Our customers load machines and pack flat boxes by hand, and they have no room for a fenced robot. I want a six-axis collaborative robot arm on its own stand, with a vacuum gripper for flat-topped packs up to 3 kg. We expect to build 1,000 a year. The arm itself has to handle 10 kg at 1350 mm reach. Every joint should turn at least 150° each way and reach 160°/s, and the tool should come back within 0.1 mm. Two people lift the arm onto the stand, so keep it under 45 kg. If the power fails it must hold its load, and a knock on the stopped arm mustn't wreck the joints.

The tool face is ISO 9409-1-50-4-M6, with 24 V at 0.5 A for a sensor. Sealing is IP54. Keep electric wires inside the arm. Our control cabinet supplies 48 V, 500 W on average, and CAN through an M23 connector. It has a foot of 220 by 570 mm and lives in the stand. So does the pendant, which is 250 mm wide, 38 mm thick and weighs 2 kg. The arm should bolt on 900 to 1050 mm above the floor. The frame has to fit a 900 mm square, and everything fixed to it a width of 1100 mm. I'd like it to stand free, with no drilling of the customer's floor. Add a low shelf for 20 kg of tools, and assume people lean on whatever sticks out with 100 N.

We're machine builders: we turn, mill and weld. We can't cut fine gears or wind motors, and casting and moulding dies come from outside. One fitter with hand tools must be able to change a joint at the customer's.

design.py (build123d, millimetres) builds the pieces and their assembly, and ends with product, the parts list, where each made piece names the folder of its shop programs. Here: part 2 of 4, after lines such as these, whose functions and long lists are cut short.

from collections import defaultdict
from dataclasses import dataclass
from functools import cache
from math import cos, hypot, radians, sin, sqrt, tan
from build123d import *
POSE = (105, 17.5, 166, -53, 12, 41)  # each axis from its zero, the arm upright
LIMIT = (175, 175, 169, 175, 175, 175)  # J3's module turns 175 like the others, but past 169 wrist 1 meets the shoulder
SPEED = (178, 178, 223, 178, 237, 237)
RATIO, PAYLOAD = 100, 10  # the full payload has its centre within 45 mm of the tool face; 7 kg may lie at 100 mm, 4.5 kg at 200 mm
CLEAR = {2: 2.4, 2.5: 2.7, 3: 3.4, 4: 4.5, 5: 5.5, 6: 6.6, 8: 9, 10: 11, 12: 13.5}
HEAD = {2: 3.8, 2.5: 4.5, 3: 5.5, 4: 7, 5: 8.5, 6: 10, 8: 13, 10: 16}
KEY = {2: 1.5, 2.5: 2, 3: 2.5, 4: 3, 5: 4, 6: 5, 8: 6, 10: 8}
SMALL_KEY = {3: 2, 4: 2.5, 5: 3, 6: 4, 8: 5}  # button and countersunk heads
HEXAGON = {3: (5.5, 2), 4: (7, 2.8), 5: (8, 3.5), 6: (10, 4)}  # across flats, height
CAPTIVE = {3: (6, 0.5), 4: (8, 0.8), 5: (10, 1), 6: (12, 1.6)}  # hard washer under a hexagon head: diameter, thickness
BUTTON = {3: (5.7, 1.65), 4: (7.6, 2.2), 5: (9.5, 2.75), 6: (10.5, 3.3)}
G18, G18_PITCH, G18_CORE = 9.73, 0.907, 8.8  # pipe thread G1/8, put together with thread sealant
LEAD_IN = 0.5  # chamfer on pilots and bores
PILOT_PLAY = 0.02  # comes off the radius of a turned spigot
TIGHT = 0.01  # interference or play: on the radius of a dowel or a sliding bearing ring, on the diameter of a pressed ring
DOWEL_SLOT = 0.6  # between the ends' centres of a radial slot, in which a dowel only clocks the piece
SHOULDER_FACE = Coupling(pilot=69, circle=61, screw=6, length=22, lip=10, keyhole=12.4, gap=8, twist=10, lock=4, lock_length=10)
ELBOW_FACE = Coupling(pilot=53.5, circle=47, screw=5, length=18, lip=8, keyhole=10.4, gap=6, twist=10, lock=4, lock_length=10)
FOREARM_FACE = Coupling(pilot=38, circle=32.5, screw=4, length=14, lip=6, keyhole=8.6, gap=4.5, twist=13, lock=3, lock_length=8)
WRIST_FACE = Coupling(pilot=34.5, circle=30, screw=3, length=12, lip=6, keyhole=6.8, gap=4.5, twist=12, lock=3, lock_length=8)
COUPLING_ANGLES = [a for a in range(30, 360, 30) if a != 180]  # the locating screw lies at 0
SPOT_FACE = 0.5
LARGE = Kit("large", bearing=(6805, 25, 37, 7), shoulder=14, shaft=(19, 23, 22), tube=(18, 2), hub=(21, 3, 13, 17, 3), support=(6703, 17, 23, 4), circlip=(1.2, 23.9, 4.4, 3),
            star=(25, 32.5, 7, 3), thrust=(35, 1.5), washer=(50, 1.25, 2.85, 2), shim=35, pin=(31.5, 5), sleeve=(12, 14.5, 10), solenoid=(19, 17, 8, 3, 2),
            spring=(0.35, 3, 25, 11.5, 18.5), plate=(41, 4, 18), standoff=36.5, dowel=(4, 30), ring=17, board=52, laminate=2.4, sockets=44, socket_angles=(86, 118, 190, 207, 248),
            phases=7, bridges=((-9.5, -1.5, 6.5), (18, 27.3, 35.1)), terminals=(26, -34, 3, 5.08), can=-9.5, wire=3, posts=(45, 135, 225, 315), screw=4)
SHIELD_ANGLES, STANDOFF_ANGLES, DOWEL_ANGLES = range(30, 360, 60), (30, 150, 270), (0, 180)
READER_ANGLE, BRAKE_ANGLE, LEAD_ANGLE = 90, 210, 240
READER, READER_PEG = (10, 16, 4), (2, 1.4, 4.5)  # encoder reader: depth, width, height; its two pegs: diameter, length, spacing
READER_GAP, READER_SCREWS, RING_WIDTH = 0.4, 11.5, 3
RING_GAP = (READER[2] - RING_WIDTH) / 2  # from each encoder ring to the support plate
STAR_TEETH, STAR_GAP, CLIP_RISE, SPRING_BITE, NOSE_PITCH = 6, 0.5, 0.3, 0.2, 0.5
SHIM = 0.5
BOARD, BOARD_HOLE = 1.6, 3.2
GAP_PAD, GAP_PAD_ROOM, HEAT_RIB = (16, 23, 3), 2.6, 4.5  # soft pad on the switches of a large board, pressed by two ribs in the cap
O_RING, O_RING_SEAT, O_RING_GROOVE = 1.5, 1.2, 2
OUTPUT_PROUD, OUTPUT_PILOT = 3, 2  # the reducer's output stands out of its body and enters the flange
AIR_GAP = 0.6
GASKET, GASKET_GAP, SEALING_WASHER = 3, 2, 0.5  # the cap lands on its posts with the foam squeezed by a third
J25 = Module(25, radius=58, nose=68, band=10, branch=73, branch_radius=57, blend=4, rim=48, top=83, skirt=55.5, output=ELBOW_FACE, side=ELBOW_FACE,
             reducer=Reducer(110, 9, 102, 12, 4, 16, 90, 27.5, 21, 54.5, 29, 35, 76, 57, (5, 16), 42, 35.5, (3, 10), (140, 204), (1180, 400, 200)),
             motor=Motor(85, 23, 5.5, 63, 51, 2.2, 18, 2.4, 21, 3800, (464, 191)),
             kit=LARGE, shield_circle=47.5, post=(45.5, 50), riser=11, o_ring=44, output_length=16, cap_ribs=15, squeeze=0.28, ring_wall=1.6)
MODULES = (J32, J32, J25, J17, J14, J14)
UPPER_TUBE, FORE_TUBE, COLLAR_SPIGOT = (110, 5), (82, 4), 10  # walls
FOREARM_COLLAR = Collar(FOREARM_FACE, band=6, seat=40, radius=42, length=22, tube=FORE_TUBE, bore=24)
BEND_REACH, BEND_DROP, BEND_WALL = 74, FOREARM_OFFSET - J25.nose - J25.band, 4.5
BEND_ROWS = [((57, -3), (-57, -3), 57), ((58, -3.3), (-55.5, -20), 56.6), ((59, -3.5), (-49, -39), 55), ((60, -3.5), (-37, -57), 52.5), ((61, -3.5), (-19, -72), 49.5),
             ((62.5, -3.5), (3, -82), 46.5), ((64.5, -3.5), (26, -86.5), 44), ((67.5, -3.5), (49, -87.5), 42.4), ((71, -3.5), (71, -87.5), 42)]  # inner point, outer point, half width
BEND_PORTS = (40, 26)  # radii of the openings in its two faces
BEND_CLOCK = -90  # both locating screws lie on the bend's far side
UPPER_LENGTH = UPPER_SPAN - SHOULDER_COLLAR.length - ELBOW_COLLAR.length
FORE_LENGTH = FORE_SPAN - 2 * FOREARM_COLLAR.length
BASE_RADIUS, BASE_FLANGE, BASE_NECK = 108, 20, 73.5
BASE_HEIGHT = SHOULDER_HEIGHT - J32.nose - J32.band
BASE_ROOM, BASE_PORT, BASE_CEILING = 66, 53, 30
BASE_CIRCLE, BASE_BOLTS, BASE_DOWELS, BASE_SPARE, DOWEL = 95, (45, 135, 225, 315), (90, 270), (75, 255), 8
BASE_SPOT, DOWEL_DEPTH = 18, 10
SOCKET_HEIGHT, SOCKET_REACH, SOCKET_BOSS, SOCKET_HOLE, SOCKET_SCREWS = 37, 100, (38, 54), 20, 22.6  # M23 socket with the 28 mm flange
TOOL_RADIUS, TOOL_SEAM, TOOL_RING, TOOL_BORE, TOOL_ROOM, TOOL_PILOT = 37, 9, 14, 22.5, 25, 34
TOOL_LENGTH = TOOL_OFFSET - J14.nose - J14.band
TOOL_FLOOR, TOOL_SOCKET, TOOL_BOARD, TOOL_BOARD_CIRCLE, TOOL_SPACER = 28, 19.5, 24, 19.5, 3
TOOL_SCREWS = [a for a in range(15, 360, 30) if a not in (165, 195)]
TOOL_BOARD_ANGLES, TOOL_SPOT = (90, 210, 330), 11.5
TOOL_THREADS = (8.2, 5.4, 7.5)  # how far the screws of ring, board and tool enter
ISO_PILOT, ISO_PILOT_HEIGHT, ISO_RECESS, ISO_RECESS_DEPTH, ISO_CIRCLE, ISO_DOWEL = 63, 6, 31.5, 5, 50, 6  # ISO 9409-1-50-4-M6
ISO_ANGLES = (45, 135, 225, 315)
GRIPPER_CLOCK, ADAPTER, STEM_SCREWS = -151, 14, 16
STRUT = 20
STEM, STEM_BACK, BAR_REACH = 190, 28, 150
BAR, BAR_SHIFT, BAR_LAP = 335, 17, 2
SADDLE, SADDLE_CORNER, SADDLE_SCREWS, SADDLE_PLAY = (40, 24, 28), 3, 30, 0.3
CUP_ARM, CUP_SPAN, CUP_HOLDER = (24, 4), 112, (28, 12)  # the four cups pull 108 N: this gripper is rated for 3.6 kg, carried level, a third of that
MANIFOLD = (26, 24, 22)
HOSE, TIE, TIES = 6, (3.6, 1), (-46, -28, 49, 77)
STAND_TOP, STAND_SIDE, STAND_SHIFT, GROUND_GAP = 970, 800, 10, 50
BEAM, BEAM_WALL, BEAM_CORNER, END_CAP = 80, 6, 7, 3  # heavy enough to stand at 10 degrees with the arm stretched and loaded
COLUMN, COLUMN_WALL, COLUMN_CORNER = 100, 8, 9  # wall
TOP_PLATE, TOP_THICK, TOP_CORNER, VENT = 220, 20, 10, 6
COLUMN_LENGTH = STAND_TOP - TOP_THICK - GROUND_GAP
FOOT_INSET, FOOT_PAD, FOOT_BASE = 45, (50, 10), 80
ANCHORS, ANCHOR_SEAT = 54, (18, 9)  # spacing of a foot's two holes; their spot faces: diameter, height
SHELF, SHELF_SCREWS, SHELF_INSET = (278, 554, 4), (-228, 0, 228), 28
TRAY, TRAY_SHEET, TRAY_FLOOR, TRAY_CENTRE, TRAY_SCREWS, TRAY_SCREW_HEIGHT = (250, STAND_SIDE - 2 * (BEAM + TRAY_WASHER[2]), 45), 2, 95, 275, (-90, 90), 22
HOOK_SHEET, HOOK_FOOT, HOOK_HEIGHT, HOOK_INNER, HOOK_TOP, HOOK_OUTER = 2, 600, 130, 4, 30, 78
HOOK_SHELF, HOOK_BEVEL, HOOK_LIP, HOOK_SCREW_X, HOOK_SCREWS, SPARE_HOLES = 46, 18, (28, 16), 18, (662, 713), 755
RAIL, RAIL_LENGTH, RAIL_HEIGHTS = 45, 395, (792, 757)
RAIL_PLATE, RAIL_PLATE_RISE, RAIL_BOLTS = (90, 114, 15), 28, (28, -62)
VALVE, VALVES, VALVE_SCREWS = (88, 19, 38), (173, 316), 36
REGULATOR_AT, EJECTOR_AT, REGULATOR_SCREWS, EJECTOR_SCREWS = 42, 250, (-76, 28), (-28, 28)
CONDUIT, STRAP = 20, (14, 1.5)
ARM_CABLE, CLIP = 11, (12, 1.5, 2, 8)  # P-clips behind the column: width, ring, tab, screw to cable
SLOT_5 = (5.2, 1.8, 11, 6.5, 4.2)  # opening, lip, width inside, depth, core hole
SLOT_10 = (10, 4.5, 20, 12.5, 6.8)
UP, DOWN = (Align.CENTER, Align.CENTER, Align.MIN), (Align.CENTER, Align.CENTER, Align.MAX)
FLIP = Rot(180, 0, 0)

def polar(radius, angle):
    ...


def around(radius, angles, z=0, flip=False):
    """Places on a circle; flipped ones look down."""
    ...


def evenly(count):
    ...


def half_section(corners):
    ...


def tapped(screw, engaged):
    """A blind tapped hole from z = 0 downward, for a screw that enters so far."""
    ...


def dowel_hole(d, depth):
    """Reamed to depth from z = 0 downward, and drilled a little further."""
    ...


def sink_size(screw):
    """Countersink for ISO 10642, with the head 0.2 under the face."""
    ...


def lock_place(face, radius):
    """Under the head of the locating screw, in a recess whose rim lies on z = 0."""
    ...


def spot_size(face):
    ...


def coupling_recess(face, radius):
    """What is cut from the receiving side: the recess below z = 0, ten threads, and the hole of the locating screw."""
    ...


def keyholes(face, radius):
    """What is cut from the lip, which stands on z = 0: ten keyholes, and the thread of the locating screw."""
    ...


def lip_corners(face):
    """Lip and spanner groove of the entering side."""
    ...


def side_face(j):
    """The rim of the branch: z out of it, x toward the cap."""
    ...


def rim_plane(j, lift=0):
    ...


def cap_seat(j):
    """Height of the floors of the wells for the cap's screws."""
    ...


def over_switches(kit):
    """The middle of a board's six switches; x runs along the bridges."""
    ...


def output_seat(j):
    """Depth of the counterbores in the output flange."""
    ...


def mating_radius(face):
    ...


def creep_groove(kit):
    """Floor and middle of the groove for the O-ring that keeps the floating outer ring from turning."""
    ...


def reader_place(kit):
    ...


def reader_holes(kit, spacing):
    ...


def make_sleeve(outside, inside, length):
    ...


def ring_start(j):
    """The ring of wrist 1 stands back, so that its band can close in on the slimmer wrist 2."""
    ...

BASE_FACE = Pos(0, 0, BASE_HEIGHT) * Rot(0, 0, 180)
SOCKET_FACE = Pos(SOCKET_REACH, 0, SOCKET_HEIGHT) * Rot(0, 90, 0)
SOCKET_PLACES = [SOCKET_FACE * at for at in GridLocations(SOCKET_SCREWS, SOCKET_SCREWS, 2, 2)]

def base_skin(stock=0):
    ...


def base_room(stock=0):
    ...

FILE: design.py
@cache
def make_base():
    with BuildPart() as base:
        add(base_skin())
        add(base_room(), mode=Mode.SUBTRACT)
        with Locations(BASE_FACE):
            add(coupling_recess(SHOULDER_FACE, BASE_NECK), mode=Mode.SUBTRACT)
        with Locations(around(BASE_CIRCLE, BASE_BOLTS + BASE_SPARE)):
            Hole(CLEAR[10] / 2)
        with Locations(around(BASE_CIRCLE, BASE_BOLTS, BASE_FLANGE - 2 * SPOT_FACE)):
            Cylinder(BASE_SPOT / 2, 2, align=UP, mode=Mode.SUBTRACT)
        with Locations(around(BASE_CIRCLE, BASE_DOWELS[1:])):
            Hole(DOWEL / 2 + TIGHT)
        with BuildSketch():  # the rear dowel has a slot
            with Locations(around(BASE_CIRCLE, BASE_DOWELS[:1])):
                SlotCenterToCenter(DOWEL_SLOT, DOWEL + 2 * TIGHT)
        extrude(amount=BASE_FLANGE, mode=Mode.SUBTRACT)
        with Locations((SOCKET_REACH, 0, BASE_FLANGE + 1)):  # seat of the socket
            Box(10, 60, BASE_HEIGHT, align=(Align.MIN, Align.CENTER, Align.MIN), mode=Mode.SUBTRACT)
        with Locations(SOCKET_FACE):
            Cylinder(SOCKET_HOLE / 2, SOCKET_REACH - BASE_PORT + 5, align=DOWN, mode=Mode.SUBTRACT)
        with Locations(SOCKET_PLACES):
            add(tapped(3, 7), mode=Mode.SUBTRACT)
    return base.part


def collar_section(c):
    rim, (d, wall) = c.face.lip, c.tube
    spigot, end = d / 2 - wall - 0.15, rim + c.length + COLLAR_SPIGOT
    outside = [*lip_corners(c.face), (c.seat, rim + c.face.gap), (c.seat, rim + c.band), (c.radius, rim + c.band), (c.radius, rim + c.band + 3),
               (d / 2, rim + c.length), (spigot, rim + c.length), (spigot, end, 1)]
    inside = [(c.bore, 0, LEAD_IN), (c.bore, rim + c.band), (spigot - 3, rim + c.length - 2), (spigot - 3, end, LEAD_IN)]
    return outside + inside[::-1]


def collar_flare(c):
    """Ends and radius of the hollow flare, which runs out level with the tube."""
    start, end = (c.radius, c.face.lip + c.band + 3), (c.tube[0] / 2, c.face.lip + c.length)
    drop, run = start[0] - end[0], end[1] - start[1]
    return start, end, round((drop**2 + run**2) / (2 * drop) + 1)


@cache
def make_collar(c):
    start, end, radius = collar_flare(c)
    with BuildPart() as collar:
        revolve(half_section(collar_section(c)), Axis.Z)
        with BuildSketch(Plane.XZ):
            with BuildLine():
                RadiusArc(start, end, radius)
                Polyline(end, (start[0] + 1, end[1]), (start[0] + 1, start[1]), start)
            make_face()
        revolve(axis=Axis.Z, mode=Mode.SUBTRACT)
        add(keyholes(c.face, mating_radius(c.face)), mode=Mode.SUBTRACT)
    return collar.part


def make_upper_arm_tube():
    return make_sleeve(UPPER_TUBE[0], UPPER_TUBE[0] - 2 * UPPER_TUBE[1], UPPER_LENGTH)


def make_forearm_tube():
    return make_sleeve(FORE_TUBE[0], FORE_TUBE[0] - 2 * FORE_TUBE[1], FORE_LENGTH)


BEND_ELBOW = Rot(0, 0, BEND_CLOCK)
BEND_FOREARM = Location(Plane((BEND_REACH, 0, -BEND_DROP), x_dir=(0, 0, -1), z_dir=(1, 0, 0)))
BEND_COUPLING = BEND_FOREARM * Rot(0, 0, BEND_CLOCK)


def bend_loft(wall):
    """A smooth body through the bend's oval sections, so far inside them."""
    sections = []
    for inner, outer, half in BEND_ROWS:
        a, b = Vector(inner[0], 0, inner[1]), Vector(outer[0], 0, outer[1])
        along, across = (a - b).normalized() * ((a - b).length / 2 - wall), Vector(0, half - wall, 0)
        quarters = []
        for start in range(0, 360, 90):
            turns = [radians(start + 15 * k) for k in range(7)]
            ways = [(across * cos(t) - along * sin(t)) * radians(15) for t in (turns[0], turns[-1])]
            quarters.append(Edge.make_spline([(a + b) / 2 + along * cos(t) + across * sin(t) for t in turns], ways, parameters=list(range(7)), scale=False))
        sections.append(Wire(quarters))
    return Solid.make_loft(sections)


@cache
def bend_skin(stock=0):
    """The elbow's bend, with a short round land at each face; stock lengthens the lands."""
    with BuildPart() as skin:
        add(bend_loft(0.15))
        for face, radius in ((BEND_ELBOW, J25.branch_radius), (BEND_FOREARM, FOREARM_COLLAR.radius)):
            with Locations(face * Pos(0, 0, stock)):
                Cylinder(radius, 3 + stock, align=DOWN)
    return skin.part


@cache
def bend_room(beyond=1):
    """What the sand core leaves: solid rings stay behind both faces for the screws."""
    elbow, forearm = ELBOW_FACE.length + 7, FOREARM_FACE.length + 6
    with BuildPart() as room:
        add(bend_loft(BEND_WALL))
        with Locations((BEND_REACH - forearm, 0, -elbow)):
            Box(200, 200, 200, align=(Align.MAX, Align.CENTER, Align.MAX), mode=Mode.INTERSECT)
        for face, radius, depth in ((BEND_ELBOW, BEND_PORTS[0], elbow), (BEND_FOREARM, BEND_PORTS[1], forearm + 24)):
            with Locations(face * Pos(0, 0, beyond)):
                Cylinder(radius, depth + 1 + beyond, align=DOWN)
    return room.part


@cache
def make_forearm_bend():
    with BuildPart() as bend:
        add(bend_skin())
        add(bend_room(), mode=Mode.SUBTRACT)
        with Locations(BEND_ELBOW):
            add(coupling_recess(ELBOW_FACE, J25.branch_radius), mode=Mode.SUBTRACT)
        with Locations(BEND_COUPLING):
            add(coupling_recess(FOREARM_FACE, FOREARM_COLLAR.radius), mode=Mode.SUBTRACT)
    return bend.part


def tool_ring_section():
    spigot, c = TOOL_PILOT - PILOT_PLAY, WRIST_FACE
    return [(TOOL_BORE, -TOOL_RING), (spigot, -TOOL_RING, LEAD_IN), (spigot, -TOOL_SEAM), (TOOL_RADIUS, -TOOL_SEAM, 0.3),
            (TOOL_RADIUS, 0, 0.3), (c.pilot, 0, LEAD_IN), (c.pilot, -c.lip), (TOOL_BORE, -c.lip, LEAD_IN)]


@cache
def make_tool_ring():
    c = WRIST_FACE
    with BuildPart() as ring:
        revolve(half_section(tool_ring_section()), Axis.Z)
        with Locations(around(c.circle, COUPLING_ANGLES)):
            Hole(c.screw / 2)
        with Locations(around(c.circle, TOOL_SCREWS, -c.lip)):
            CounterSinkHole(CLEAR[3] / 2, sink_size(3) / 2, counter_sink_angle=90)
        with Locations(lock_place(c, TOOL_RADIUS)):
            Cylinder((c.lock + 0.2) / 2, 4, align=DOWN, mode=Mode.SUBTRACT)
            Cylinder(spot_size(c) / 2, 3, align=UP, mode=Mode.SUBTRACT)
    return ring.part


def tool_body_section():
    face, step, rim = -TOOL_LENGTH, ISO_PILOT_HEIGHT - TOOL_LENGTH, -TOOL_SEAM - 0.1
    return [(0, face + ISO_RECESS_DEPTH), (ISO_RECESS / 2, face + ISO_RECESS_DEPTH), (ISO_RECESS / 2, face, LEAD_IN), (ISO_PILOT / 2, face, LEAD_IN), (ISO_PILOT / 2, step),
            (TOOL_RADIUS, step, 1.5), (TOOL_RADIUS, rim, 0.3), (TOOL_PILOT, rim, LEAD_IN), (TOOL_PILOT, -TOOL_RING), (TOOL_ROOM, -TOOL_RING, LEAD_IN), (TOOL_ROOM, -TOOL_FLOOR), (0, -TOOL_FLOOR)]


TOOL_SOCKET_FACE = Rot(0, 0, 180) * Pos(TOOL_RADIUS - SPOT_FACE, 0, -TOOL_SOCKET - 1) * Rot(0, 90, 0)


@cache
def make_tool_body():
    with BuildPart() as body:
        revolve(half_section(tool_body_section()), Axis.Z)
        with Locations(around(WRIST_FACE.circle, TOOL_SCREWS, -TOOL_RING)):
            add(tapped(3, TOOL_THREADS[0]), mode=Mode.SUBTRACT)
        with Locations(around(TOOL_BOARD_CIRCLE, TOOL_BOARD_ANGLES, -TOOL_FLOOR)):
            add(tapped(3, TOOL_THREADS[1]), mode=Mode.SUBTRACT)
        with Locations(around(ISO_CIRCLE / 2, ISO_ANGLES, -TOOL_LENGTH, flip=True)):
            add(tapped(6, TOOL_THREADS[2]), mode=Mode.SUBTRACT)
        with Locations(around(ISO_CIRCLE / 2, [0], -TOOL_LENGTH, flip=True)):
            add(dowel_hole(ISO_DOWEL + 2 * TIGHT, ISO_DOWEL + 1), mode=Mode.SUBTRACT)
        with Locations(TOOL_SOCKET_FACE):  # M8 x 1 for the tool socket
            Cylinder(8 / 2, TOOL_RADIUS - TOOL_ROOM + 1, align=DOWN, mode=Mode.SUBTRACT)
            Cylinder(TOOL_SPOT / 2, 2, align=UP, mode=Mode.SUBTRACT)
    return body.part


@cache
def make_tool_board():
    with BuildPart() as board:
        Cylinder(TOOL_BOARD, BOARD, align=UP)
        with Locations(around(TOOL_BOARD_CIRCLE, TOOL_BOARD_ANGLES)):
            Hole(BOARD_HOLE / 2)
    return board.part


# ================================================================ gripper
def adapter_section():
    spigot = ISO_RECESS / 2 - PILOT_PLAY
    return [(0, -ADAPTER), (ISO_PILOT / 2, -ADAPTER, 1), (ISO_PILOT / 2, 0, LEAD_IN), (spigot, 0), (spigot, ISO_RECESS_DEPTH - 1, LEAD_IN), (0, ISO_RECESS_DEPTH - 1)]


ADAPTER_SEAT = 4.5
STEM_ANGLES = (GRIPPER_CLOCK, GRIPPER_CLOCK + 180)


@cache
def make_gripper_adapter():
    with BuildPart() as adapter:
        revolve(half_section(adapter_section()), Axis.Z)
        with Locations(around(ISO_CIRCLE / 2, ISO_ANGLES, -ADAPTER, flip=True)):
            CounterBoreHole(CLEAR[6] / 2, (HEAD[6] + 1) / 2, ADAPTER - ADAPTER_SEAT)
        with Locations(around(STEM_SCREWS, STEM_ANGLES, -ADAPTER, flip=True)):
            add(tapped(5, 10), mode=Mode.SUBTRACT)
        with Locations((ISO_CIRCLE / 2, 0)):
            add(dowel_hole(ISO_DOWEL - 2 * TIGHT, ISO_DOWEL), mode=Mode.SUBTRACT)
    return adapter.part


def strut_section(cell, cells, slot):
    """A strut profile of one or two square cells along x, with a T-slot in each free side."""
    opening, lip, wide, deep, core = slot
    half = [(1, opening / 2), (-lip, opening / 2), (-lip, wide / 2), (-lip - 0.3 * (deep - lip), wide / 2), (-deep, opening / 2)]
    with BuildSketch() as section:
        RectangleRounded(cell * cells, cell, cell / 15)
        for k in range(cells):
            x = (k - (cells - 1) / 2) * cell
            sides = [90, 270] + [180] * (k == 0) + [0] * (k == cells - 1)
            with Locations([Pos(x, 0) * at for at in around(cell / 2, sides)]):
                Polygon(*half, *[(u, -v) for u, v in half[::-1]], align=None, mode=Mode.SUBTRACT)
            with Locations((x, 0)):
                Circle(core / 2, mode=Mode.SUBTRACT)
        if cells == 2:
            RectangleRounded(cell - wide - 5, cell - 6, 2, mode=Mode.SUBTRACT)
    return section.sketch


@cache
def make_gripper_stem():
    with BuildPart() as stem:
        extrude(Plane.YZ.offset(-STEM_BACK) * strut_section(STRUT, 1, SLOT_5), STEM)
        with Locations((-STEM_SCREWS, 0), (STEM_SCREWS, 0)):
            Hole(CLEAR[5] / 2)
    return stem.part


@cache
def make_gripper_bar():
    with BuildPart() as bar:
        extrude(Plane.YZ.offset(BAR_SHIFT - BAR / 2) * strut_section(STRUT, 1, SLOT_5), BAR)
        Hole(CLEAR[5] / 2)
        with Locations((0, 0, STRUT / 2)):  # the stem lies in this lap
            Box(STRUT + 0.2, 2 * STRUT, 2 * BAR_LAP, mode=Mode.SUBTRACT)
    return bar.part


@cache
def make_saddle():
    with BuildPart() as saddle:
        Box(*SADDLE, align=UP)
        fillet(saddle.edges().filter_by(Axis.Z), SADDLE_CORNER)
        Box(STRUT + SADDLE_PLAY, SADDLE[1], STRUT + SADDLE_PLAY, align=UP, mode=Mode.SUBTRACT)
        Hole(6 / 2)
        with Locations(around(SADDLE_SCREWS / 2, (0, 180), flip=True)):
            add(tapped(4, 8), mode=Mode.SUBTRACT)
    return saddle.part


@cache
def make_cup_arm():
    with BuildPart() as arm:
        with BuildSketch():
            SlotCenterToCenter(CUP_SPAN, CUP_ARM[0])
            with GridLocations(CUP_SPAN, 0, 2, 1):
                Circle(10.2 / 2, mode=Mode.SUBTRACT)
            with GridLocations(SADDLE_SCREWS, 0, 2, 1):
                Circle(CLEAR[4] / 2, mode=Mode.SUBTRACT)
        extrude(amount=CUP_ARM[1])
    return arm.part


def holder_section():
    radius, height = CUP_HOLDER[0] / 2, CUP_HOLDER[1]
    return [(G18 / 2, 0), (radius, 0), (radius, 5, 1), (radius - 5, 5), (radius - 5, height, 1), (G18 / 2, height)]


@cache
def make_cup_holder():
    with BuildPart() as holder:
        revolve(half_section(holder_section()), Axis.Z)
    return holder.part


# ================================================================ stand
def box_section(side, wall, corner):
    with BuildSketch() as section:
        RectangleRounded(side, side, corner)
        RectangleRounded(side - 2 * wall, side - 2 * wall, corner - wall, mode=Mode.SUBTRACT)
    return section.sketch


FOOT_X = STAND_SIDE / 2 - FOOT_INSET
CROSS_X = (COLUMN + BEAM) / 2
# Holes through one wall: the place on the outside, z out of the wall, and the diameter or thread
FOOT_BEAM_HOLES = [(Pos(x, 0, -BEAM / 2) * FLIP, CLEAR[12]) for x in (-FOOT_X, FOOT_X)] + [(Pos(0, 0, -BEAM / 2) * FLIP, VENT)]
CROSS_BEAM_HOLES = [(Pos(0, 0, -BEAM / 2) * FLIP, VENT)]
SHELF_THREADS = [(Pos(CROSS_X - COLUMN / 2 - SHELF_INSET, y, BEAM / 2), 6) for y in SHELF_SCREWS]
HOOK_PLACES = [Pos(x, -COLUMN / 2, z) * Rot(90, 0, 0) for z in (*HOOK_SCREWS, SPARE_HOLES) for x in (-HOOK_SCREW_X, HOOK_SCREW_X)]
RAIL_FACES = [Rot(0, 0, turn) * Location(Plane.YZ) * Pos(0, z, COLUMN / 2) for turn, z in zip((180, 0), RAIL_HEIGHTS)]
RAIL_BOLT_PLACES = [Pos(x, RAIL_BOLTS[1]) for x in (-RAIL_BOLTS[0], RAIL_BOLTS[0])]
CONDUIT_CLIP, CABLE_CLIP = (Pos(0, COLUMN / 2, z) * Rot(-90, 0, turn) for z, turn in ((875, 0), (640, 90)))
COLUMN_THREADS = [(at, 5) for at in (*HOOK_PLACES, CONDUIT_CLIP, CABLE_CLIP)] + [(face * at, 8) for face in RAIL_FACES for at in RAIL_BOLT_PLACES]


def tray_threads(side):
    """In the inner wall of the front (side 1) or rear (side -1) beam."""
    return [(Pos(TRAY_CENTRE - STAND_SHIFT + x, side * BEAM / 2, TRAY_FLOOR + TRAY_SCREW_HEIGHT - GROUND_GAP - BEAM / 2) * Rot(-90 * side, 0, 0), 6) for x in TRAY_SCREWS]


def drilled_tube(section, length, wall, holes):
    with BuildPart() as tube:
        extrude(section, length)
        for at, d in holes:
            with Locations(at):
                Hole(d / 2, wall + 1)
    return tube.part


@cache
def make_foot_beam(side):
    length = STAND_SIDE - 2 * END_CAP
    return drilled_tube(Plane.YZ.offset(-length / 2) * box_section(BEAM, BEAM_WALL, BEAM_CORNER), length, BEAM_WALL, FOOT_BEAM_HOLES + tray_threads(side))


@cache
def make_cross_beam(shelf):
    length = STAND_SIDE - 2 * BEAM
    return drilled_tube(Plane.XZ.offset(-length / 2) * box_section(BEAM, BEAM_WALL, BEAM_CORNER), length, BEAM_WALL, CROSS_BEAM_HOLES + SHELF_THREADS * shelf)


@cache
def make_column():
    return drilled_tube(Plane.XY.offset(GROUND_GAP) * box_section(COLUMN, COLUMN_WALL, COLUMN_CORNER), COLUMN_LENGTH, COLUMN_WALL, COLUMN_THREADS)


@cache
def make_beam_end():
    with BuildPart() as end:
        with BuildSketch():
            RectangleRounded(BEAM - 2, BEAM - 2, BEAM_CORNER - 1)
        extrude(amount=END_CAP)
    return end.part


@cache
def make_foot_pad():
    with BuildPart() as pad:
        with BuildSketch():
            RectangleRounded(FOOT_PAD[0], FOOT_PAD[0], 5)
        extrude(amount=FOOT_PAD[1])
        Hole(12 / 2)
    return pad.part


@cache
def make_top_plate():
    with BuildPart() as plate:
        Box(TOP_PLATE, TOP_PLATE, TOP_THICK, align=UP)
        chamfer(plate.edges().filter_by(Axis.Z), TOP_CORNER)
        with Locations(around(BASE_CIRCLE, BASE_BOLTS)):
            Hole(10 / 2)
        with Locations(around(BASE_CIRCLE, BASE_DOWELS, TOP_THICK)):
            add(dowel_hole(DOWEL - 2 * TIGHT, DOWEL_DEPTH), mode=Mode.SUBTRACT)
    return plate.part


@cache
def make_shelf():
    with BuildPart() as shelf:
        with BuildSketch():
            RectangleRounded(SHELF[0], SHELF[1], 3, align=(Align.MAX, Align.CENTER))
            with Locations([(1 - SHELF_INSET, y) for y in SHELF_SCREWS]):
                Circle(CLEAR[6] / 2, mode=Mode.SUBTRACT)
        extrude(amount=SHELF[2])
    return shelf.part


def channel_section(width, heights, sheet):
    """A sheet bent up at both ends, with an inside radius of one thickness."""
    w, (left, right) = width / 2, heights
    with BuildSketch() as section:
        Polygon((-w, left), (-w, 0), (w, 0), (w, right), (w - sheet, right), (w - sheet, sheet), (sheet - w, sheet), (sheet - w, left), align=None)
        fillet(section.vertices().group_by(Axis.Y)[0], 2 * sheet)
        fillet(section.vertices().group_by(Axis.Y)[1], sheet)
    return section.sketch


TRAY_HOLE = 8
TRAY_RELIEF = 3 * TRAY_SHEET  # its flanges end so far from the corners


@cache
def make_cabinet_tray():
    width, length, height = TRAY
    with BuildPart() as tray:
        extrude(Plane.XZ * channel_section(width, (height, height), TRAY_SHEET), length / 2 - TRAY_RELIEF, both=True)
        extrude(Plane.YZ * channel_section(length, (height, height), TRAY_SHEET), width / 2 - TRAY_RELIEF, both=True)
        with Locations([Pos(x, 0, TRAY_SCREW_HEIGHT) * Rot(90, 0, 0) for x in TRAY_SCREWS]):
            Hole(TRAY_HOLE / 2)
    return tray.part


@cache
def make_pendant_hook(side):
    """The right (side 1) or left (side -1) hook; its back lies on y = 0 and its shelf on z = 0."""
    t, (lip_width, lip_height) = HOOK_SHEET, HOOK_LIP
    lip = HOOK_OUTER - lip_width
    with BuildPart() as hook:
        extrude(Pos(HOOK_INNER, -HOOK_SHELF / 2) * (Plane.YZ * channel_section(HOOK_SHELF, (lip_height, HOOK_HEIGHT), t)), HOOK_OUTER - HOOK_INNER)
        with BuildSketch(Plane.XZ):  # the back narrows upward
            Polygon((HOOK_OUTER, 6 * t), (HOOK_OUTER, HOOK_HEIGHT), (HOOK_TOP, HOOK_HEIGHT), align=None)
        extrude(amount=t, mode=Mode.SUBTRACT)
        with BuildSketch():  # the shelf narrows to the lip
            Polygon((HOOK_INNER, -HOOK_SHELF), (lip, -HOOK_SHELF), (lip, 3 * t - HOOK_SHELF), (HOOK_INNER + HOOK_BEVEL, 3 * t - HOOK_SHELF), (HOOK_INNER, 3 * t + HOOK_BEVEL - HOOK_SHELF), align=None)
        extrude(amount=lip_height, mode=Mode.SUBTRACT)
        with Locations([Pos(HOOK_SCREW_X, 0, z - HOOK_FOOT) * Rot(90, 0, 0) for z in HOOK_SCREWS]):
            Hole(CLEAR[5] / 2)
        if side < 0:
            mirror(about=Plane.YZ, mode=Mode.REPLACE)
    return hook.part


RAIL_CORES = [Pos(x, 0) for x in (-RAIL / 2, RAIL / 2)]
RAIL_THREAD = 20


@cache
def make_rail():
    with BuildPart() as rail:
        extrude(strut_section(RAIL, 2, SLOT_10), RAIL_LENGTH)
        with Locations(RAIL_CORES):
            Hole(8 / 2, RAIL_THREAD)
    return rail.part


@cache
def make_rail_plate():
    width, height, thick = RAIL_PLATE
    with BuildPart() as plate:
        with BuildSketch():
            with Locations((0, RAIL_PLATE_RISE)):
                RectangleRounded(width, height, 3, align=(Align.CENTER, Align.MAX))
        extrude(amount=thick)
        with Locations(RAIL_BOLT_PLACES):
            Hole(CLEAR[8] / 2)
        with Locations([at * FLIP for at in RAIL_CORES]):
            CounterSinkHole(CLEAR[8] / 2, sink_size(8) / 2, counter_sink_angle=90)
    return plate.part


# ================================================================ bought parts
def hexagon(across):
    with BuildSketch() as outline:
        RegularPolygon(across / 2, 6, major_radius=False, rotation=30)
    return outline.sketch

@cache
def make_screw(standard, d, length):
    """ISO 4762 socket cap, ISO 4017 hexagon (with a captive washer), ISO 7380 button and ISO 10642 countersunk screws."""
    shank = [(0, -length), (d / 2, -length, 0.12 * d)]
    with BuildPart() as screw:
        if standard == 4762:
            top, key = d, KEY[d]
            revolve(half_section([*shank, (d / 2, 0), (HEAD[d] / 2, 0), (HEAD[d] / 2, top, 0.1 * d), (0, top)]), Axis.Z)
        elif standard == 7380:
            (head, top), key = BUTTON[d], SMALL_KEY[d]
            revolve(half_section([*shank, (d / 2, 0), (head / 2, 0), (head / 2, 0.2 * top), (0.42 * head, 0.62 * top), (0.26 * head, top), (0, top)]), Axis.Z)
        elif standard == 10642:
            top, key = 0, SMALL_KEY[d]
            revolve(half_section([*shank, (d / 2, -0.62 * d), (1.12 * d, 0), (0, 0)]), Axis.Z)
        else:
            (washer, top), key = CAPTIVE[d], 0
            revolve(half_section([(0, top - length), (d / 2, top - length, 0.12 * d), (d / 2, 0), (washer / 2, 0), (washer / 2, top), (0, top)]), Axis.Z)
            extrude(Pos(0, 0, top) * hexagon(HEXAGON[d][0]), HEXAGON[d][1])
        if key:
            extrude(Pos(0, 0, top) * hexagon(key), -0.42 * d, mode=Mode.SUBTRACT)
    return screw.part


@cache
def make_dowel(d, length):
    with BuildPart() as dowel:
        revolve(half_section([(0, 0), (d / 2, 0, 0.1 * d), (d / 2, length, 0.1 * d), (0, length)]), Axis.Z)
    return dowel.part


STUD, RISER_STUD = 6, 8  # a riser's stud passes through the support plate first
STANDOFFS = sorted({size for j in MODULES for size in (("Standoff", 3, j.kit.plate[2], STUD), ("Riser", 3, j.riser, RISER_STUD), ("Standoff", j.kit.screw, j.post[1], STUD))})


def standoff_thread(d, length):
    return min(length - 1, 2.5 * d)


@cache
def make_standoff(d, length, stud=STUD):
    with BuildPart() as standoff:
        extrude(hexagon(HEXAGON[d][0]), length)
        Cylinder(d / 2, stud, align=DOWN)
        with Locations((0, 0, length)):
            Hole(d / 2, standoff_thread(d, length))
    return standoff.part


@cache
def make_reducer_case(j):
    """Rigid ring, outer race and seals; its flange seats on z = 0 and its output looks down."""
    g = j.reducer
    body, flange, front, race, bore = g.body / 2, g.flange / 2, OUTPUT_PROUD - g.out, g.output / 2 + 0.05, g.shaft / 2 + 0.05
    with BuildPart() as case:
        revolve(half_section([(race, front), (body - 1, front, 0.8), (body - 1, -g.thick), (flange, -g.thick), (flange, 0, LEAD_IN), (body, 0),
                              (body, g.depth, 0.8), (bore, g.depth), (bore, -2), (race, -2)]), Axis.Z)
        with Locations(around(g.circle / 2, evenly(g.count))):
            Hole(CLEAR[g.screw] / 2)
    return case.part


@cache
def make_reducer_output(j):
    """Flexspline with the inner race of the crossed roller bearing."""
    g = j.reducer
    with BuildPart() as output:
        revolve(half_section([(g.shaft / 2 + 0.05, -g.out), (g.output / 2, -g.out, LEAD_IN), (g.output / 2, -2.05), (g.shaft / 2 + 0.05, -2.05)]), Axis.Z)
        with Locations(around(g.output_circle / 2, evenly(g.count), -g.out)):
            Hole(g.screw / 2, 2.2 * g.screw)
        with Locations(around(g.output_circle / 2, DOWEL_ANGLES, -g.out)):
            Hole(g.dowel[0] / 2 - TIGHT, g.dowel[1] / 2)
    return output.part


def input_thread(j):
    return j.reducer.input_screw[1] - j.web + 1.2


@cache
def make_wave_generator(j):
    g, end = j.reducer, j.input_end - j.seat
    with BuildPart() as generator:
        revolve(half_section([(g.bore / 2, 0.5 - g.out), (g.shaft / 2, 0.5 - g.out), (g.shaft / 2, g.depth + 0.1), (g.input / 2, g.depth + 0.1),
                              (g.input / 2, end, LEAD_IN), (g.bore / 2, end)]), Axis.Z)
        with Locations(around(g.input_circle / 2, evenly(6), end)):
            Hole(g.input_screw[0] / 2, input_thread(j))
    return generator.part


@cache
def make_stator(j):
    m = j.motor
    inner, outer = m.inside / 2 + 0.6, m.outside / 2 - m.rim - 0.5
    with BuildPart() as stator:
        add(make_sleeve(m.outside, m.inside, m.stack))
        with BuildSketch(Plane.XY.offset(-m.winding)):  # one coil a tooth
            with PolarLocations(0, m.slots):
                half = 150 / m.slots
                Polygon(polar(inner, -half), polar(outer, -half), polar(outer, half), polar(inner, half), align=None)
        extrude(amount=m.stack + 2 * m.winding)
    return stator.part


def make_magnet_ring(j):
    return make_sleeve(j.motor.inside - 2 * AIR_GAP, j.motor.bore, j.motor.stack)


def bearing_race(bearing):
    _, bore, outside, _ = bearing
    return bore + 0.32 * (outside - bore)


def make_bearing_inner(bearing):
    return make_sleeve(bearing_race(bearing), bearing[1], bearing[3])


def make_bearing_outer(bearing):
    return make_sleeve(bearing[2], bearing_race(bearing) + 0.1, bearing[3])


@cache
def make_circlip(kit):
    thick, groove, lug, width = kit.circlip
    with BuildPart() as clip:
        with BuildSketch():
            with Locations((0, 0.2 * width)):
                Circle(groove / 2 + 0.8 * width)
            Rectangle(2.8 * lug, groove, align=(Align.CENTER, Align.MAX))
            Circle(groove / 2 + lug, mode=Mode.INTERSECT)
            Circle(groove / 2, mode=Mode.SUBTRACT)
            Rectangle(0.9 * lug, groove, align=(Align.CENTER, Align.MAX), mode=Mode.SUBTRACT)
            with Locations([(side * 0.92 * lug, -groove / 2 - 0.35 * lug) for side in (-1, 1)]):
                Circle(0.23 * lug, mode=Mode.SUBTRACT)
        extrude(amount=thick)
    return clip.part


@cache
def make_disc_spring(j):
    outside, sheet, free, _ = j.kit.washer
    bore, height = j.kit.bearing[1] / 2 + 0.2, free - j.squeeze + SPRING_BITE / 2
    with BuildPart() as disc:
        revolve(half_section([(outside / 2, 0), (outside / 2, sheet), (bore, height), (bore, height - sheet)]), Axis.Z)
    return disc.part


def make_shim(kit):
    return make_sleeve(kit.shim, kit.bearing[1] + 0.1, SHIM)


def make_sealing_washer(kit):
    return make_sleeve(HEAD[kit.screw], kit.screw + 0.1, SEALING_WASHER)


@cache
def make_wave_spring(j):
    kit, (outside, sheet, free, _) = j.kit, j.kit.washer
    wave = (free - j.squeeze + SPRING_BITE - sheet) / 2
    rims = [Edge.make_spline([(*polar(d / 2, a), wave + wave * cos(radians(3 * a))) for a in range(0, 360, 10)], periodic=True) for d in (kit.bearing[1] + 0.3, outside)]
    with BuildPart() as washer:
        extrude(Face.make_surface_from_curves(*rims), amount=sheet, dir=(0, 0, 1))
    return washer.part


@cache
def make_solenoid(kit):
    (d, height, nose, engaged, pole), bore = kit.solenoid, kit.pin[1] / 2 + 0.1
    with BuildPart() as solenoid:
        revolve(half_section([(bore, -engaged), (nose / 2, -engaged), (nose / 2, 0), (d / 2, 0), (d / 2, height, 0.5), (0, height), (0, height - pole), (bore, height - pole)]), Axis.Z)
    return solenoid.part


def make_motor_encoder_ring(kit):
    return make_sleeve(2 * kit.ring, kit.shaft[2], RING_WIDTH)


@cache
def make_output_encoder_ring(kit):
    with BuildPart() as ring:
        Cylinder(kit.ring, RING_WIDTH, align=UP)
        Cylinder(bearing_race(kit.support) / 2, RING_GAP, align=DOWN)  # its hub stops on the bearing's inner ring
        Hole(kit.support[1] / 2)
    return ring.part


@cache
def make_encoder_reader(hole):
    with BuildPart() as reader:
        Box(*READER, align=UP)
        with GridLocations(0, READER_SCREWS, 1, 2):
            Hole(hole / 2)
        with GridLocations(0, READER_PEG[2], 1, 2):
            Cylinder(READER_PEG[0] / 2, READER_PEG[1], align=DOWN)
    return reader.part


@cache
def make_wire_bush(kit):
    seat, collar = kit.tube[0] / 2 - kit.tube[1], kit.support[1] / 2 + 0.5
    with BuildPart() as bush:
        revolve(half_section([(seat - 0.7, -6), (seat + 0.2, -6, 0.5), (seat + 0.2, 0), (collar, 0), (collar, 1), (seat - 0.7, 1, 0.6)]), Axis.Z)
    return bush.part


@cache
def make_o_ring(bore):
    with BuildPart() as ring:
        Torus((bore + O_RING) / 2, O_RING / 2)
    return ring.part


@cache
def make_base_socket():
    with BuildPart() as socket:
        with BuildSketch():
            RectangleRounded(28, 28, 2.5)
            with GridLocations(SOCKET_SCREWS, SOCKET_SCREWS, 2, 2):
                Circle(CLEAR[3] / 2, mode=Mode.SUBTRACT)
        extrude(amount=3)
        revolve(half_section([(0, -12), (SOCKET_HOLE / 2 - 0.2, -12, LEAD_IN), (SOCKET_HOLE / 2 - 0.2, 0), (11.5, 0), (11.5, 18), (9, 18), (9, 6), (0, 6)]), Axis.Z)
    return socket.part


PLUG_LENGTH = 62


@cache
def make_base_plug():
    with BuildPart() as plug:
        revolve(half_section([(0, 6), (8.9, 6), (8.9, 18), (11.5, 18), (11.5, 8), (14, 8, 1), (14, 26, 1), (11.5, 26), (11.5, 44), (13, 44, 1), (13, 54, 1),
                              (8, 54), (7, PLUG_LENGTH), (0, PLUG_LENGTH)]), Axis.Z)
    return plug.part


@cache
def make_valve_plug():
    with BuildPart() as plug:
        revolve(half_section([(0, 0), (6, 0, 0.5), (6, 8), (10, 8, 1), (10, 40, 2), (7, 40), (7, 50), (0, 50)]), Axis.Z)
    return plug.part


@cache
def make_air_coupler():
    with BuildPart() as coupler:
        revolve(half_section([(3.6, 0), (5, 0, 0.5), (5, 6), (6, 7), (6, 20), (8, 20, 1), (8, 40, 1), (4, 40), (4, 25), (3.6, 25)]), Axis.Z)
    return coupler.part


@cache
def make_tool_socket():
    with BuildPart() as socket:  # with its screw cap
        revolve(half_section([(0, -8), (4, -8, LEAD_IN), (4, 0), (5.2, 0), (5.2, 2), (4, 2), (4, 3), (5.5, 3), (5.5, 12, 0.8), (0, 12)]), Axis.Z)
        with Locations((0, 0, 4)), PolarLocations(5.5, 24):  # knurl
            Box(0.5, 0.5, 8, rotation=(0, 0, 45), align=UP, mode=Mode.SUBTRACT)
    return socket.part


@cache
def make_gap_pad():
    with BuildPart() as pad:
        Box(*GAP_PAD, align=UP)
    return pad.part


def make_board_spacer():
    return make_sleeve(6, 3.2, TOOL_SPACER)


SLOT_NUTS = {5: (11.5, 8, 3.7, 5), 10: (22, 15, 7, 4)}  # length, width, thickness, thread


@cache
def make_slot_nut(slot):
    length, width, thick, thread = SLOT_NUTS[slot]
    half = [(slot / 2 - 0.15, 0.16 * slot), (slot / 2 - 0.15, 0), (width / 2, 0), (width / 2, -0.55 * thick), (slot / 2 + 0.3, -thick)]
    with BuildPart() as nut:
        with BuildSketch(Plane.YZ):
            Polygon(*[(-y, z) for y, z in half], *half[::-1], align=None)
        extrude(amount=length / 2, both=True)
        Hole(thread / 2)
    return nut.part


KNOB_STUD, KNOB_POINT = 16, SLOT_5[3] + 1  # only the dog point enters the slot


@cache
def make_star_knob():
    with BuildPart() as knob:
        with BuildSketch(Plane.XY.offset(9)) as star:
            Circle(16)
            with PolarLocations(18.5, 7):
                Circle(5, mode=Mode.SUBTRACT)
            fillet(star.vertices(), 1.5)
        extrude(amount=11)
        revolve(half_section([(0, -KNOB_STUD), (2, -KNOB_STUD), (2, KNOB_POINT - KNOB_STUD), (3, KNOB_POINT - KNOB_STUD), (3, 0), (7, 0), (7, 9), (0, 9)]), Axis.Z)
    return knob.part


CUP_STUD, ELBOW_STUD, ELBOW_RISE, ELBOW_REACH = 9.5, 5.5, 22, 20


@cache
def make_cup_fitting():
    with BuildPart() as fitting:
        Cylinder(G18 / 2, CUP_STUD, align=UP)
        extrude(hexagon(14), -5)
        Cylinder(4, 11, align=DOWN)
        Hole(3.5 / 2)
    return fitting.part


@cache
def make_suction_cup():
    outside = [(9, -5), (9, -9), (15, -13), (15, -15.5), (10, -20), (16, -28), (16, -31)]
    with BuildPart() as cup:
        revolve(half_section([(4, -5), *outside, (14.5, -31), (14.5, -28.5), (8, -20), (13, -14.5), (7, -11), (4, -11)]), Axis.Z)
    return cup.part


@cache
def make_push_in_elbow():
    with BuildPart() as elbow:
        Cylinder(G18 / 2, ELBOW_STUD, align=DOWN)
        extrude(hexagon(13), 7)
        Cylinder(5, ELBOW_RISE + 3, align=UP)
        with Locations(Pos(ELBOW_REACH, 0, ELBOW_RISE) * Rot(0, 90, 0)):
            Cylinder(6, ELBOW_REACH + 6, align=DOWN)
            Cylinder(3, ELBOW_REACH + 3, align=DOWN, mode=Mode.SUBTRACT)
        with Locations((0, 0, ELBOW_RISE)):
            Cylinder(2, 2 * ELBOW_RISE, align=DOWN, mode=Mode.SUBTRACT)
    return elbow.part


MANIFOLD_PORTS = [(y, z) for y in (-7.5, 7.5) for z in (6, 16)]
MANIFOLD_FEEDS = [(y, 11) for y in (-7.5, 7.5)]
PORT = 5  # a push-in collar stands out so far


@cache
def make_manifold():
    """Two vacuum circuits, each from one feed to two cups."""
    half = MANIFOLD[0] / 2
    with BuildPart() as block:
        Box(*MANIFOLD, align=UP)
        fillet(block.edges().filter_by(Axis.X), 1.5)
        for way, ports in ((1, MANIFOLD_PORTS), (-1, MANIFOLD_FEEDS)):
            with Locations([Pos(way * (half + PORT), y, z) * Rot(0, 90 * way, 0) for y, z in ports]):
                Cylinder(4.2, PORT, align=DOWN)
                Cylinder(3, half + PORT + 3, align=DOWN, mode=Mode.SUBTRACT)
        with Locations((0, 0, MANIFOLD[2])):
            CounterBoreHole(CLEAR[5] / 2, 4.5, 2.5)
    return block.part


VALVE_PORT, COIL = -26, 44


@cache
def make_valve():
    """It lies with its side on z = 0, the coil toward +x; one push-in port looks up (+y) and one down."""
    length, thick, height = VALVE
    with BuildPart() as valve:
        Box(length, height, thick, align=UP)
        fillet(valve.edges().filter_by(Axis.Z), 2)
        with Locations(Pos(VALVE_PORT, 0, thick / 2) * Rot(90, 0, 0)):
            Cylinder(6.5, height + 24)
            Hole(4)
        with Locations(Pos(0, 0, thick / 2) * Rot(-90, 0, 0)):  # silencer
            Cylinder(7.5, height / 2 + 7, align=UP)
        with Locations((8, 0)), GridLocations(VALVE_SCREWS, 0, 2, 1):
            Hole(CLEAR[4] / 2)
    return valve.part


@cache
def make_valve_coil():
    length, thick, _ = VALVE
    with BuildPart() as coil:
        with Locations((length / 2, 4)):
            Box(30, 26, thick, align=(Align.MIN, Align.CENTER, Align.MIN))
        with Locations((length / 2 + 3, -22, 1)):  # its plug
            Box(COIL - 3, 26, thick, align=(Align.MIN, Align.CENTER, Align.MIN))
    return coil.part


def unit_foot(holes):
    with BuildSketch() as foot:
        with Locations((sum(holes) / 2, 0)):
            RectangleRounded(holes[1] - holes[0] + 12, 26, 3)
        with Locations([(x, 0) for x in holes]):
            Circle(CLEAR[4] / 2, mode=Mode.SUBTRACT)
    return foot.sketch


UNIT_FOOT, REGULATOR_PORT, EJECTOR_PORT = 6, 42, 20
REGULATOR_PORTS = ((8, 25, REGULATOR_PORT), (-8, 25, REGULATOR_PORT), (0, -25, REGULATOR_PORT - 12))  # two outlets, the inlet


@cache
def make_regulator():
    with BuildPart() as unit:
        extrude(unit_foot(REGULATOR_SCREWS), UNIT_FOOT)
        Cylinder(11, REGULATOR_PORT, align=UP)
        with Locations((0, 0, REGULATOR_PORT)):
            Box(38, 38, 36)
            Cylinder(17, 47, align=UP)  # knob
        with Locations(Pos(0, -19, REGULATOR_PORT + 6) * Rot(90, 0, 0)):  # gauge
            Cylinder(11.5, 8, align=UP)
        with Locations(Pos(-19, 0, REGULATOR_PORT + 3) * Rot(0, -90, 0)):  # filter bowl
            Cylinder(14, 46, align=UP)
        with Locations([Pos(*at) * Rot(-90 if at[1] > 0 else 90, 0, 0) for at in REGULATOR_PORTS]):
            Cylinder(5.8, 6, align=DOWN)
            Cylinder(4, 25, align=DOWN, mode=Mode.SUBTRACT)
        with Locations((0, 0, REGULATOR_PORT - 5)):
            Box(24, 8, 20, mode=Mode.SUBTRACT)
    return unit.part


@cache
def make_ejector():
    with BuildPart() as unit:
        extrude(unit_foot(EJECTOR_SCREWS), UNIT_FOOT)
        Box(34, 26, 30, align=UP)
        Cylinder(5, 40, align=UP)  # silencer
        with Locations([Pos(0, y, EJECTOR_PORT) * Rot(0, 90, 0) for y in (-6.5, 6.5)]):
            Cylinder(5.8, 44)
            Hole(HOSE / 2)
            Cylinder(4, 22, align=DOWN, mode=Mode.SUBTRACT)
    return unit.part


@cache
def make_strap(tube):
    """Once round the conduit and a link of that radius."""
    hose = CONDUIT / 2
    lean = (tube - hose) / (tube + hose)
    with BuildPart() as strap:
        with BuildSketch():
            for more, mode in ((STRAP[1], Mode.ADD), (0, Mode.SUBTRACT)):
                a, b = [(x + r * lean, r * sqrt(1 - lean**2)) for x, r in ((0, tube + more), (tube + hose, hose + more))]
                with BuildLine():
                    ThreePointArc(a, (-tube - more, 0), (a[0], -a[1]))
                    Line((a[0], -a[1]), (b[0], -b[1]))
                    ThreePointArc((b[0], -b[1]), (tube + 2 * hose + more, 0), b)
                    Line(b, a)
                make_face(mode=mode)
        extrude(amount=STRAP[0] / 2, both=True)
    return strap.part


def clip_centre(d):
    return d / 2 + CLIP[3], d / 2 + CLIP[1]


@cache
def make_clip(d):
    """Its screw stands on the origin, and the cable runs along x."""
    width, ring, tab, _ = CLIP
    with BuildPart() as clip:
        with BuildSketch(Plane.YZ):
            with Locations((-width / 2, 0)):
                Rectangle(clip_centre(d)[0] + width / 2, tab, align=(Align.MIN, Align.MIN))
            with Locations(clip_centre(d)):
                Circle(d / 2 + ring)
                Circle(d / 2, mode=Mode.SUBTRACT)
        extrude(amount=width / 2, both=True)
        Hole(CLEAR[5] / 2)
    return clip.part


@cache
def make_cable_tie():
    """Round the bar and the two tubes that lie on it."""
    with BuildPart() as tie:
        with BuildSketch(Plane.XZ):
            for more, mode in ((TIE[1], Mode.ADD), (0, Mode.SUBTRACT)):
                side, top = STRUT / 2 + more, STRUT / 2 + HOSE + more
                half = [(side - 0.3, -side), (side, 0.3 - side), (side, STRUT / 2 + more / 2), (HOSE - 1 + more / 2, top + 0.2)]
                Polygon(*half, *[(-x, z) for x, z in half[::-1]], align=None, mode=mode)
        extrude(amount=TIE[0] / 2, both=True)
    return tie.part


@cache
def make_rail_cover():
    with BuildPart() as cover:
        with BuildSketch():
            RectangleRounded(2 * RAIL, RAIL, 3)
        extrude(amount=4)
        with Locations(RAIL_CORES):
            Cylinder(SLOT_10[4] / 2 + 0.25, 8, align=DOWN)
    return cover.part


FOOT_STUD = (28, 78)


@cache
def make_foot():
    with BuildPart() as foot:
        revolve(half_section([(0, 0), (FOOT_BASE / 2, 0), (FOOT_BASE / 2, 9, 2), (14, 18), (12, 22), (6, 22), (6, FOOT_STUD[1], 1), (0, FOOT_STUD[1])]), Axis.Z)
        extrude(Pos(0, 0, 22) * hexagon(14), 6)
        with Locations(around(ANCHORS / 2, (90, 270), ANCHOR_SEAT[1])):
            Hole(CLEAR[8] / 2)
            Cylinder(ANCHOR_SEAT[0] / 2, ANCHOR_SEAT[1], align=UP, mode=Mode.SUBTRACT)
    return foot.part


@cache
def make_lock_nut():
    with BuildPart() as nut:
        extrude(hexagon(18), 6)
        Hole(12 / 2)
    return nut.part


# ================================================================ where every copy goes, and in which order
X, Y, Z = Vector(1, 0, 0), Vector(0, 1, 0), Vector(0, 0, 1)
places, bodies = defaultdict(list), defaultdict(list)
capping = {}  # for each axis, the steps that close it once the wires on both its sides are connected
screw_kinds, joins, joints, couples, drives, springs, stops, cables = {}, [], [], [], [], [], [], []


def spot(frame, *point):
    return [round(v, 4) for v in (frame * Pos(*(point or (0, 0, 0)))).position]


def way(frame, direction):
    return [round(v, 7) for v in ((frame * Pos(direction)).position - frame.position).normalized()]


def fit(piece, body, frame, *ats):
    """Notes a copy at each place in the frame, and gives their names."""
    names = []
    for at in ats or [Pos()]:
        places[piece].append(frame * at)
        names.append(f"{piece}-{len(places[piece])}")
    bodies[body] += names
    return names


def screws(standard, d, length, body, frame, ats):
    piece = {4762: "Cap", 4017: "Hexagon", 7380: "Button", 10642: "Countersunk"}[standard] + f" screw M{d}x{length}"
    screw_kinds[piece] = (standard, d, length)
    return fit(piece, body, frame, *ats)


def put(names, frame=Pos(), direction=Z, travel=60):
    return {"put": names, "from": way(frame, direction), "travel": travel}


def grouped(name, steps, frame, direction, travel, **more):
    return [{"group": name, "steps": steps}, {**put(["@" + name], frame, direction, travel), **more}]


def join(these, those, how):
    joins.extend([a, b, how] for a in these for b in those)


def coupling_screws(face, body, rim):
    return put(screws(4017, face.screw, face.length, body, rim, around(face.circle, COUPLING_ANGLES)), rim, Z, 30)


def couple(name, steps, face, radius, body, rim, band, under, lip_moves):
    """The heads pass the keyholes, a turn locks them; then come the locating screw and the band."""
    # The hexagon screws stand loose until then, and are tightened from the side with the sliding ring pushed back
    sense, band = 1 if lip_moves else -1, fit(band, body, rim)
    join(band, [under], "press")  # stretched on by hand
    turn = {"at": spot(rim), "axis": way(rim, Z), "angle": -sense * face.twist}
    return [*grouped(name, steps, rim, Z * sense, 22, turn=turn),
            put(screws(7380, face.lock, face.lock_length, body, rim, [lock_place(face, radius)]), rim, X, 14),
            {"put": band, "in_place": "opened"}]


def joint_module(axis, j, at, turn, case, output):
    """One module in its housing's frame; its output stands turned against it. case and output name their bodies."""
    kit, gear, n, far = j.kit, j.reducer, j.size, j.nose + j.top + 20
    size, rotor, pin_body = kit.name.capitalize(), f"rotor {axis}", f"brake pin {axis}"
    out = at * Rot(0, 0, turn)
    level = lambda z: Pos(0, 0, z)
    top_down, bottom_up = lambda names: put(names, at, Z, far), lambda names: put(names, at, -Z, far)

    housing = fit(f"Housing {n}", case, at)
    stator = fit(f"Motor stator {n}", case, at, level(j.stack_foot))
    rigid = fit(f"Reducer rigid ring {n}", case, at, level(j.seat))
    flexspline = fit(f"Reducer flexspline {n}", output, out, level(j.seat))
    generator = fit(f"Reducer wave generator {n}", rotor, at, level(j.seat))
    shaft = fit(f"Rotor shaft {n}", rotor, at)
    magnets = fit(f"Motor rotor {n}", rotor, at, level(j.stack_foot))
    inner = fit(f"{size} bearing inner ring", rotor, at, level(j.bearing_foot))
    outer = fit(f"{size} bearing outer ring", case, at, level(j.bearing_foot))
    shield = fit(f"End shield {n}", case, at, level(j.deck))
    creep_ring = fit(f"{size} bearing O-ring", case, at, level(j.deck + creep_groove(kit)[1]))
    steps = [{"put": housing}, bottom_up(stator),
             *grouped(f"gear {axis}", [{"put": rigid + flexspline + generator},
                                       *grouped(f"bonded rotor {axis}", [{"put": shaft}, top_down(magnets)], at, Z, far),  # cured before it meets the reducer's grease and seals
                                       top_down(screws(4762, *gear.input_screw, rotor, at, around(gear.input_circle / 2, evenly(6), j.input_end + j.web))),
                                       top_down(inner + outer)], at, -Z, far),
             bottom_up(screws(4762, gear.screw, gear.length, case, at, around(gear.circle / 2, evenly(gear.count), j.seat - gear.thick, flip=True)))]

    # Brake: springs clamp the star between two washers keyed to the shaft, so that it holds the arm but slips under a blow; the pin stands dropped, as without power
    brake = at * Rot(0, 0, BRAKE_ANGLE) * Pos(kit.pin[0], 0, j.shield_top)
    sleeve = fit(f"{size} pin sleeve", case, brake)
    plate_dowels = fit("Dowel {}x{}".format(*kit.dowel), case, at, *around(kit.standoff, DOWEL_ANGLES, j.plate_top - kit.dowel[1]))
    clips = fit(f"{size} circlip", rotor, at, level(j.lower_clip), level(j.upper_clip))
    thrust = fit(f"{size} thrust washer", rotor, at, level(j.star_foot - kit.thrust[1]), level(j.star_foot + kit.star[3]))
    star = fit(f"{size} brake star", f"brake star {axis}", at, level(j.star_foot))
    middle, seat = level(j.spring_foot + kit.washer[2] - j.squeeze), kit.pole - kit.stroke - kit.spring[3]
    washers = fit(f"Disc spring {n}", rotor, at, middle * FLIP, middle) if kit is LARGE else fit("Wave spring", rotor, at, level(j.spring_foot - SPRING_BITE))
    shim = fit(f"{size} shim", rotor, at, level(j.upper_clip - SHIM))
    solenoid = fit(f"{size} brake solenoid", case, brake, level(kit.sleeve[1]))
    spring = fit(f"{size} brake spring", case, brake, level(seat))
    pin = fit(f"{size} brake pin", pin_body, brake)
    steps += [*grouped(f"shield {axis}", [{"put": shield}, {"put": creep_ring, "in_place": "opened"}, top_down(sleeve), top_down(plate_dowels)], at, Z, far),
              top_down(screws(4762, kit.screw, 4 * kit.screw, case, at, around(j.shield_circle, SHIELD_ANGLES, j.shield_top))),
              *[top_down([name]) for name in (clips[0], thrust[0], *star, thrust[1], *washers, *shim, clips[1])],  # the last under a hand press
              top_down(pin), top_down(spring), top_down(solenoid)]

    # The two encoders. Their rings and the tube's bearing are pressed on lightly, each to its shoulder, with a drop of thread locker; a puller takes them off for service
    motor_ring = fit(f"{size} motor encoder ring", rotor, at, level(j.shaft_end - RING_WIDTH))
    output_ring = fit(f"{size} output encoder ring", output, out, level(j.plate_top + RING_GAP))
    support = fit(f"{size} tube bearing inner ring", output, out, level(j.plate_foot)) + fit(f"{size} tube bearing outer ring", case, at, level(j.plate_foot))
    readers = [{"put": fit(f"{size} support plate", case, at, level(j.plate_foot))},
               bottom_up(fit("Motor encoder reader", case, at, reader_place(kit) * level(j.plate_foot) * FLIP)),
               top_down(fit("Output encoder reader", case, at, reader_place(kit) * level(j.plate_top))),
               top_down(screws(4762, 2, 12, case, at, [p * level(j.plate_top + READER[2]) for p in reader_holes(kit, READER_SCREWS)]))]
    steps += [top_down(motor_ring), top_down(fit(f"Standoff M3x{kit.plate[2]}", case, at, *around(kit.standoff, STANDOFF_ANGLES, j.shield_top))),
              *grouped(f"readers {axis}", readers, at, Z, far), top_down(fit(f"Riser M3x{j.riser}", case, at, *around(kit.standoff, STANDOFF_ANGLES, j.plate_top)))]

    # Output and wire tube. The flange's screws are of class 12.9, drawn to 9, 4.5 or 2 N m (M5, M4, M3): they grip with 1.5 times the peak torque, and two dowels back them
    output_dowels = fit("Dowel {}x{}".format(*gear.dowel), output, out, *around(gear.output_circle / 2, DOWEL_ANGLES, -j.nose - gear.dowel[1] / 2))
    flange = fit(f"Output flange {n}", output, out, level(j.flange_face))
    o_ring = fit(f"O-ring {n}", output, out, level(-j.nose - O_RING_SEAT / 2))
    hub = fit(f"{size} tube hub", output, out, level(j.tube_foot))
    tube = fit(f"Wire tube {n}", output, out, level(j.tube_foot))
    bushes = fit(f"{size} wire bush", output, out, level(j.tube_foot) * FLIP, level(j.tube_top))
    steps += [bottom_up(output_dowels), *grouped(f"flange {axis}", [{"put": flange}, top_down(o_ring)], at, -Z, 30),
              bottom_up(screws(4762, gear.screw, j.output_length, output, out, around(gear.output_circle / 2, evenly(gear.count), j.flange_face + output_seat(j), flip=True))),
              *grouped(f"wire tube {axis}", [{"put": hub}, top_down(tube), bottom_up(bushes[:1])], at, -Z, far),
              bottom_up(screws(4762, kit.hub[4], 2 * kit.hub[4] + 2, output, out, around(kit.hub[3], evenly(4), j.tube_foot, flip=True))),
              top_down(support), top_down(output_ring), top_down(bushes[1:])]

    # Board and cap; the motor's plug goes into the board as that is set down, the other plugs from the side
    ring = fit(f"Sliding ring {n}", output, out, level(ring_start(j) - j.nose - j.band))
    board = fit(f"{size} drive board", case, at, level(j.board_foot))
    pads = fit("Gap pad", case, at, over_switches(kit) * level(j.board_top)) if kit is LARGE else []
    steps += [top_down(fit(f"Standoff M{kit.screw}x{j.post[1]}", case, at, *around(j.post[0], kit.posts, j.shield_top))), top_down(board),
              top_down(screws(4762, 3, 6, case, at, around(kit.standoff, STANDOFF_ANGLES, j.board_top))),
              put(ring, at, -Z, 40), coupling_screws(j.side, case, at * side_face(j))]
    capping[axis] = [*[top_down([pad]) for pad in pads], top_down(fit(f"Cap gasket {n}", case, at, Location(rim_plane(j)))), top_down(fit(f"Cap {n}", case, at)),
                     top_down(fit(f"{size} sealing washer", case, at, *around(j.post[0], kit.posts, cap_seat(j)))),
                     top_down(screws(4762, kit.screw, 2 * kit.screw + 2, case, at, around(j.post[0], kit.posts, cap_seat(j) + SEALING_WASHER)))]

    for a, b in ((stator, housing), (magnets, shaft), (tube, hub), (pads, board)):
        join(a, b, "glue")
    for a, b in ((inner + motor_ring, shaft), (outer, creep_ring), (sleeve + plate_dowels, shield), (output_dowels, flexspline), (support[:1] + output_ring + bushes, tube)):
        join(a, b, "press")
    join(clips, shaft, "snap")

    name, parent, child = f"J{axis}", LINKS[axis - 1], LINKS[axis]
    line, released = {"at": spot(at), "axis": way(at, -Z if axis == 3 else Z)}, {f"brake {axis}": kit.stroke}
    joints.extend([{"name": name, "type": "hinge", "on": parent, "moves": child, **line, "after": released,
                    "range": [-LIMIT[axis - 1] - POSE[axis - 1], LIMIT[axis - 1] - POSE[axis - 1]]},
                   {"name": f"motor {axis}", "type": "hinge", "on": case, "moves": rotor, **line},
                   {"name": f"slip {axis}", "type": "hinge", "on": rotor, "moves": f"brake star {axis}", **line, "after": released, "holds_by": thrust[1:] + star},
                   {"name": f"brake {axis}", "type": "slide", "on": case, "moves": pin_body, "at": spot(brake), "axis": way(at, Z), "range": [0, kit.stroke]}])
    couples.append({"follows": f"motor {axis}", "drive": name, "ratio": -RATIO if case == parent else RATIO, "between": generator + flexspline, "unit": True})
    drives.append({"joint": name, "by": stator + magnets, "rated": gear.torque[0], "peak": gear.torque[1], "speed": SPEED[axis - 1], "brake": True})
    springs.append({"copy": spring[0], "from": [pin_body, spot(brake, 0, 0, seat)], "to": [case, spot(brake, 0, 0, kit.pole)]})
    stops.extend([{"joint": f"brake {axis}", "at": 0, "between": pin + sleeve}, {"joint": f"brake {axis}", "at": kit.stroke, "between": pin + solenoid}])
    return steps


def link(body, first, last, near, near_name, tube, far_name):
    """A tube between two collars. Each square butt is laser welded through the whole wall into the spigot behind it, with 4047 wire, and dressed flush.
    Only then are the faces, pilots, keyholes and locating threads of both ends cut, in one fixture, which makes the link's two axes parallel."""
    ends, middle = fit(near_name, body, first) + fit(far_name, body, last), fit(tube, body, first, Pos(0, 0, near.face.lip + near.length))
    join(middle, ends, "weld")
    return [{"put": middle}, put(ends[:1], first, -Z, 30), put(ends[1:], last, -Z, 30)]


LINKS = ("base", "shoulder", "upper arm", "forearm", "wrist 1", "wrist 2", "wrist 3")


def output_rim(j, turn):
    return Rot(0, 0, turn) * Pos(0, 0, -j.nose - j.band)


TURNS = (180 - POSE[0], -POSE[1], 180 - POSE[2] + BEND_CLOCK, POSE[3], POSE[4] - 90, POSE[5])  # each output against its housing
BASE = Pos(0, 0, STAND_TOP)
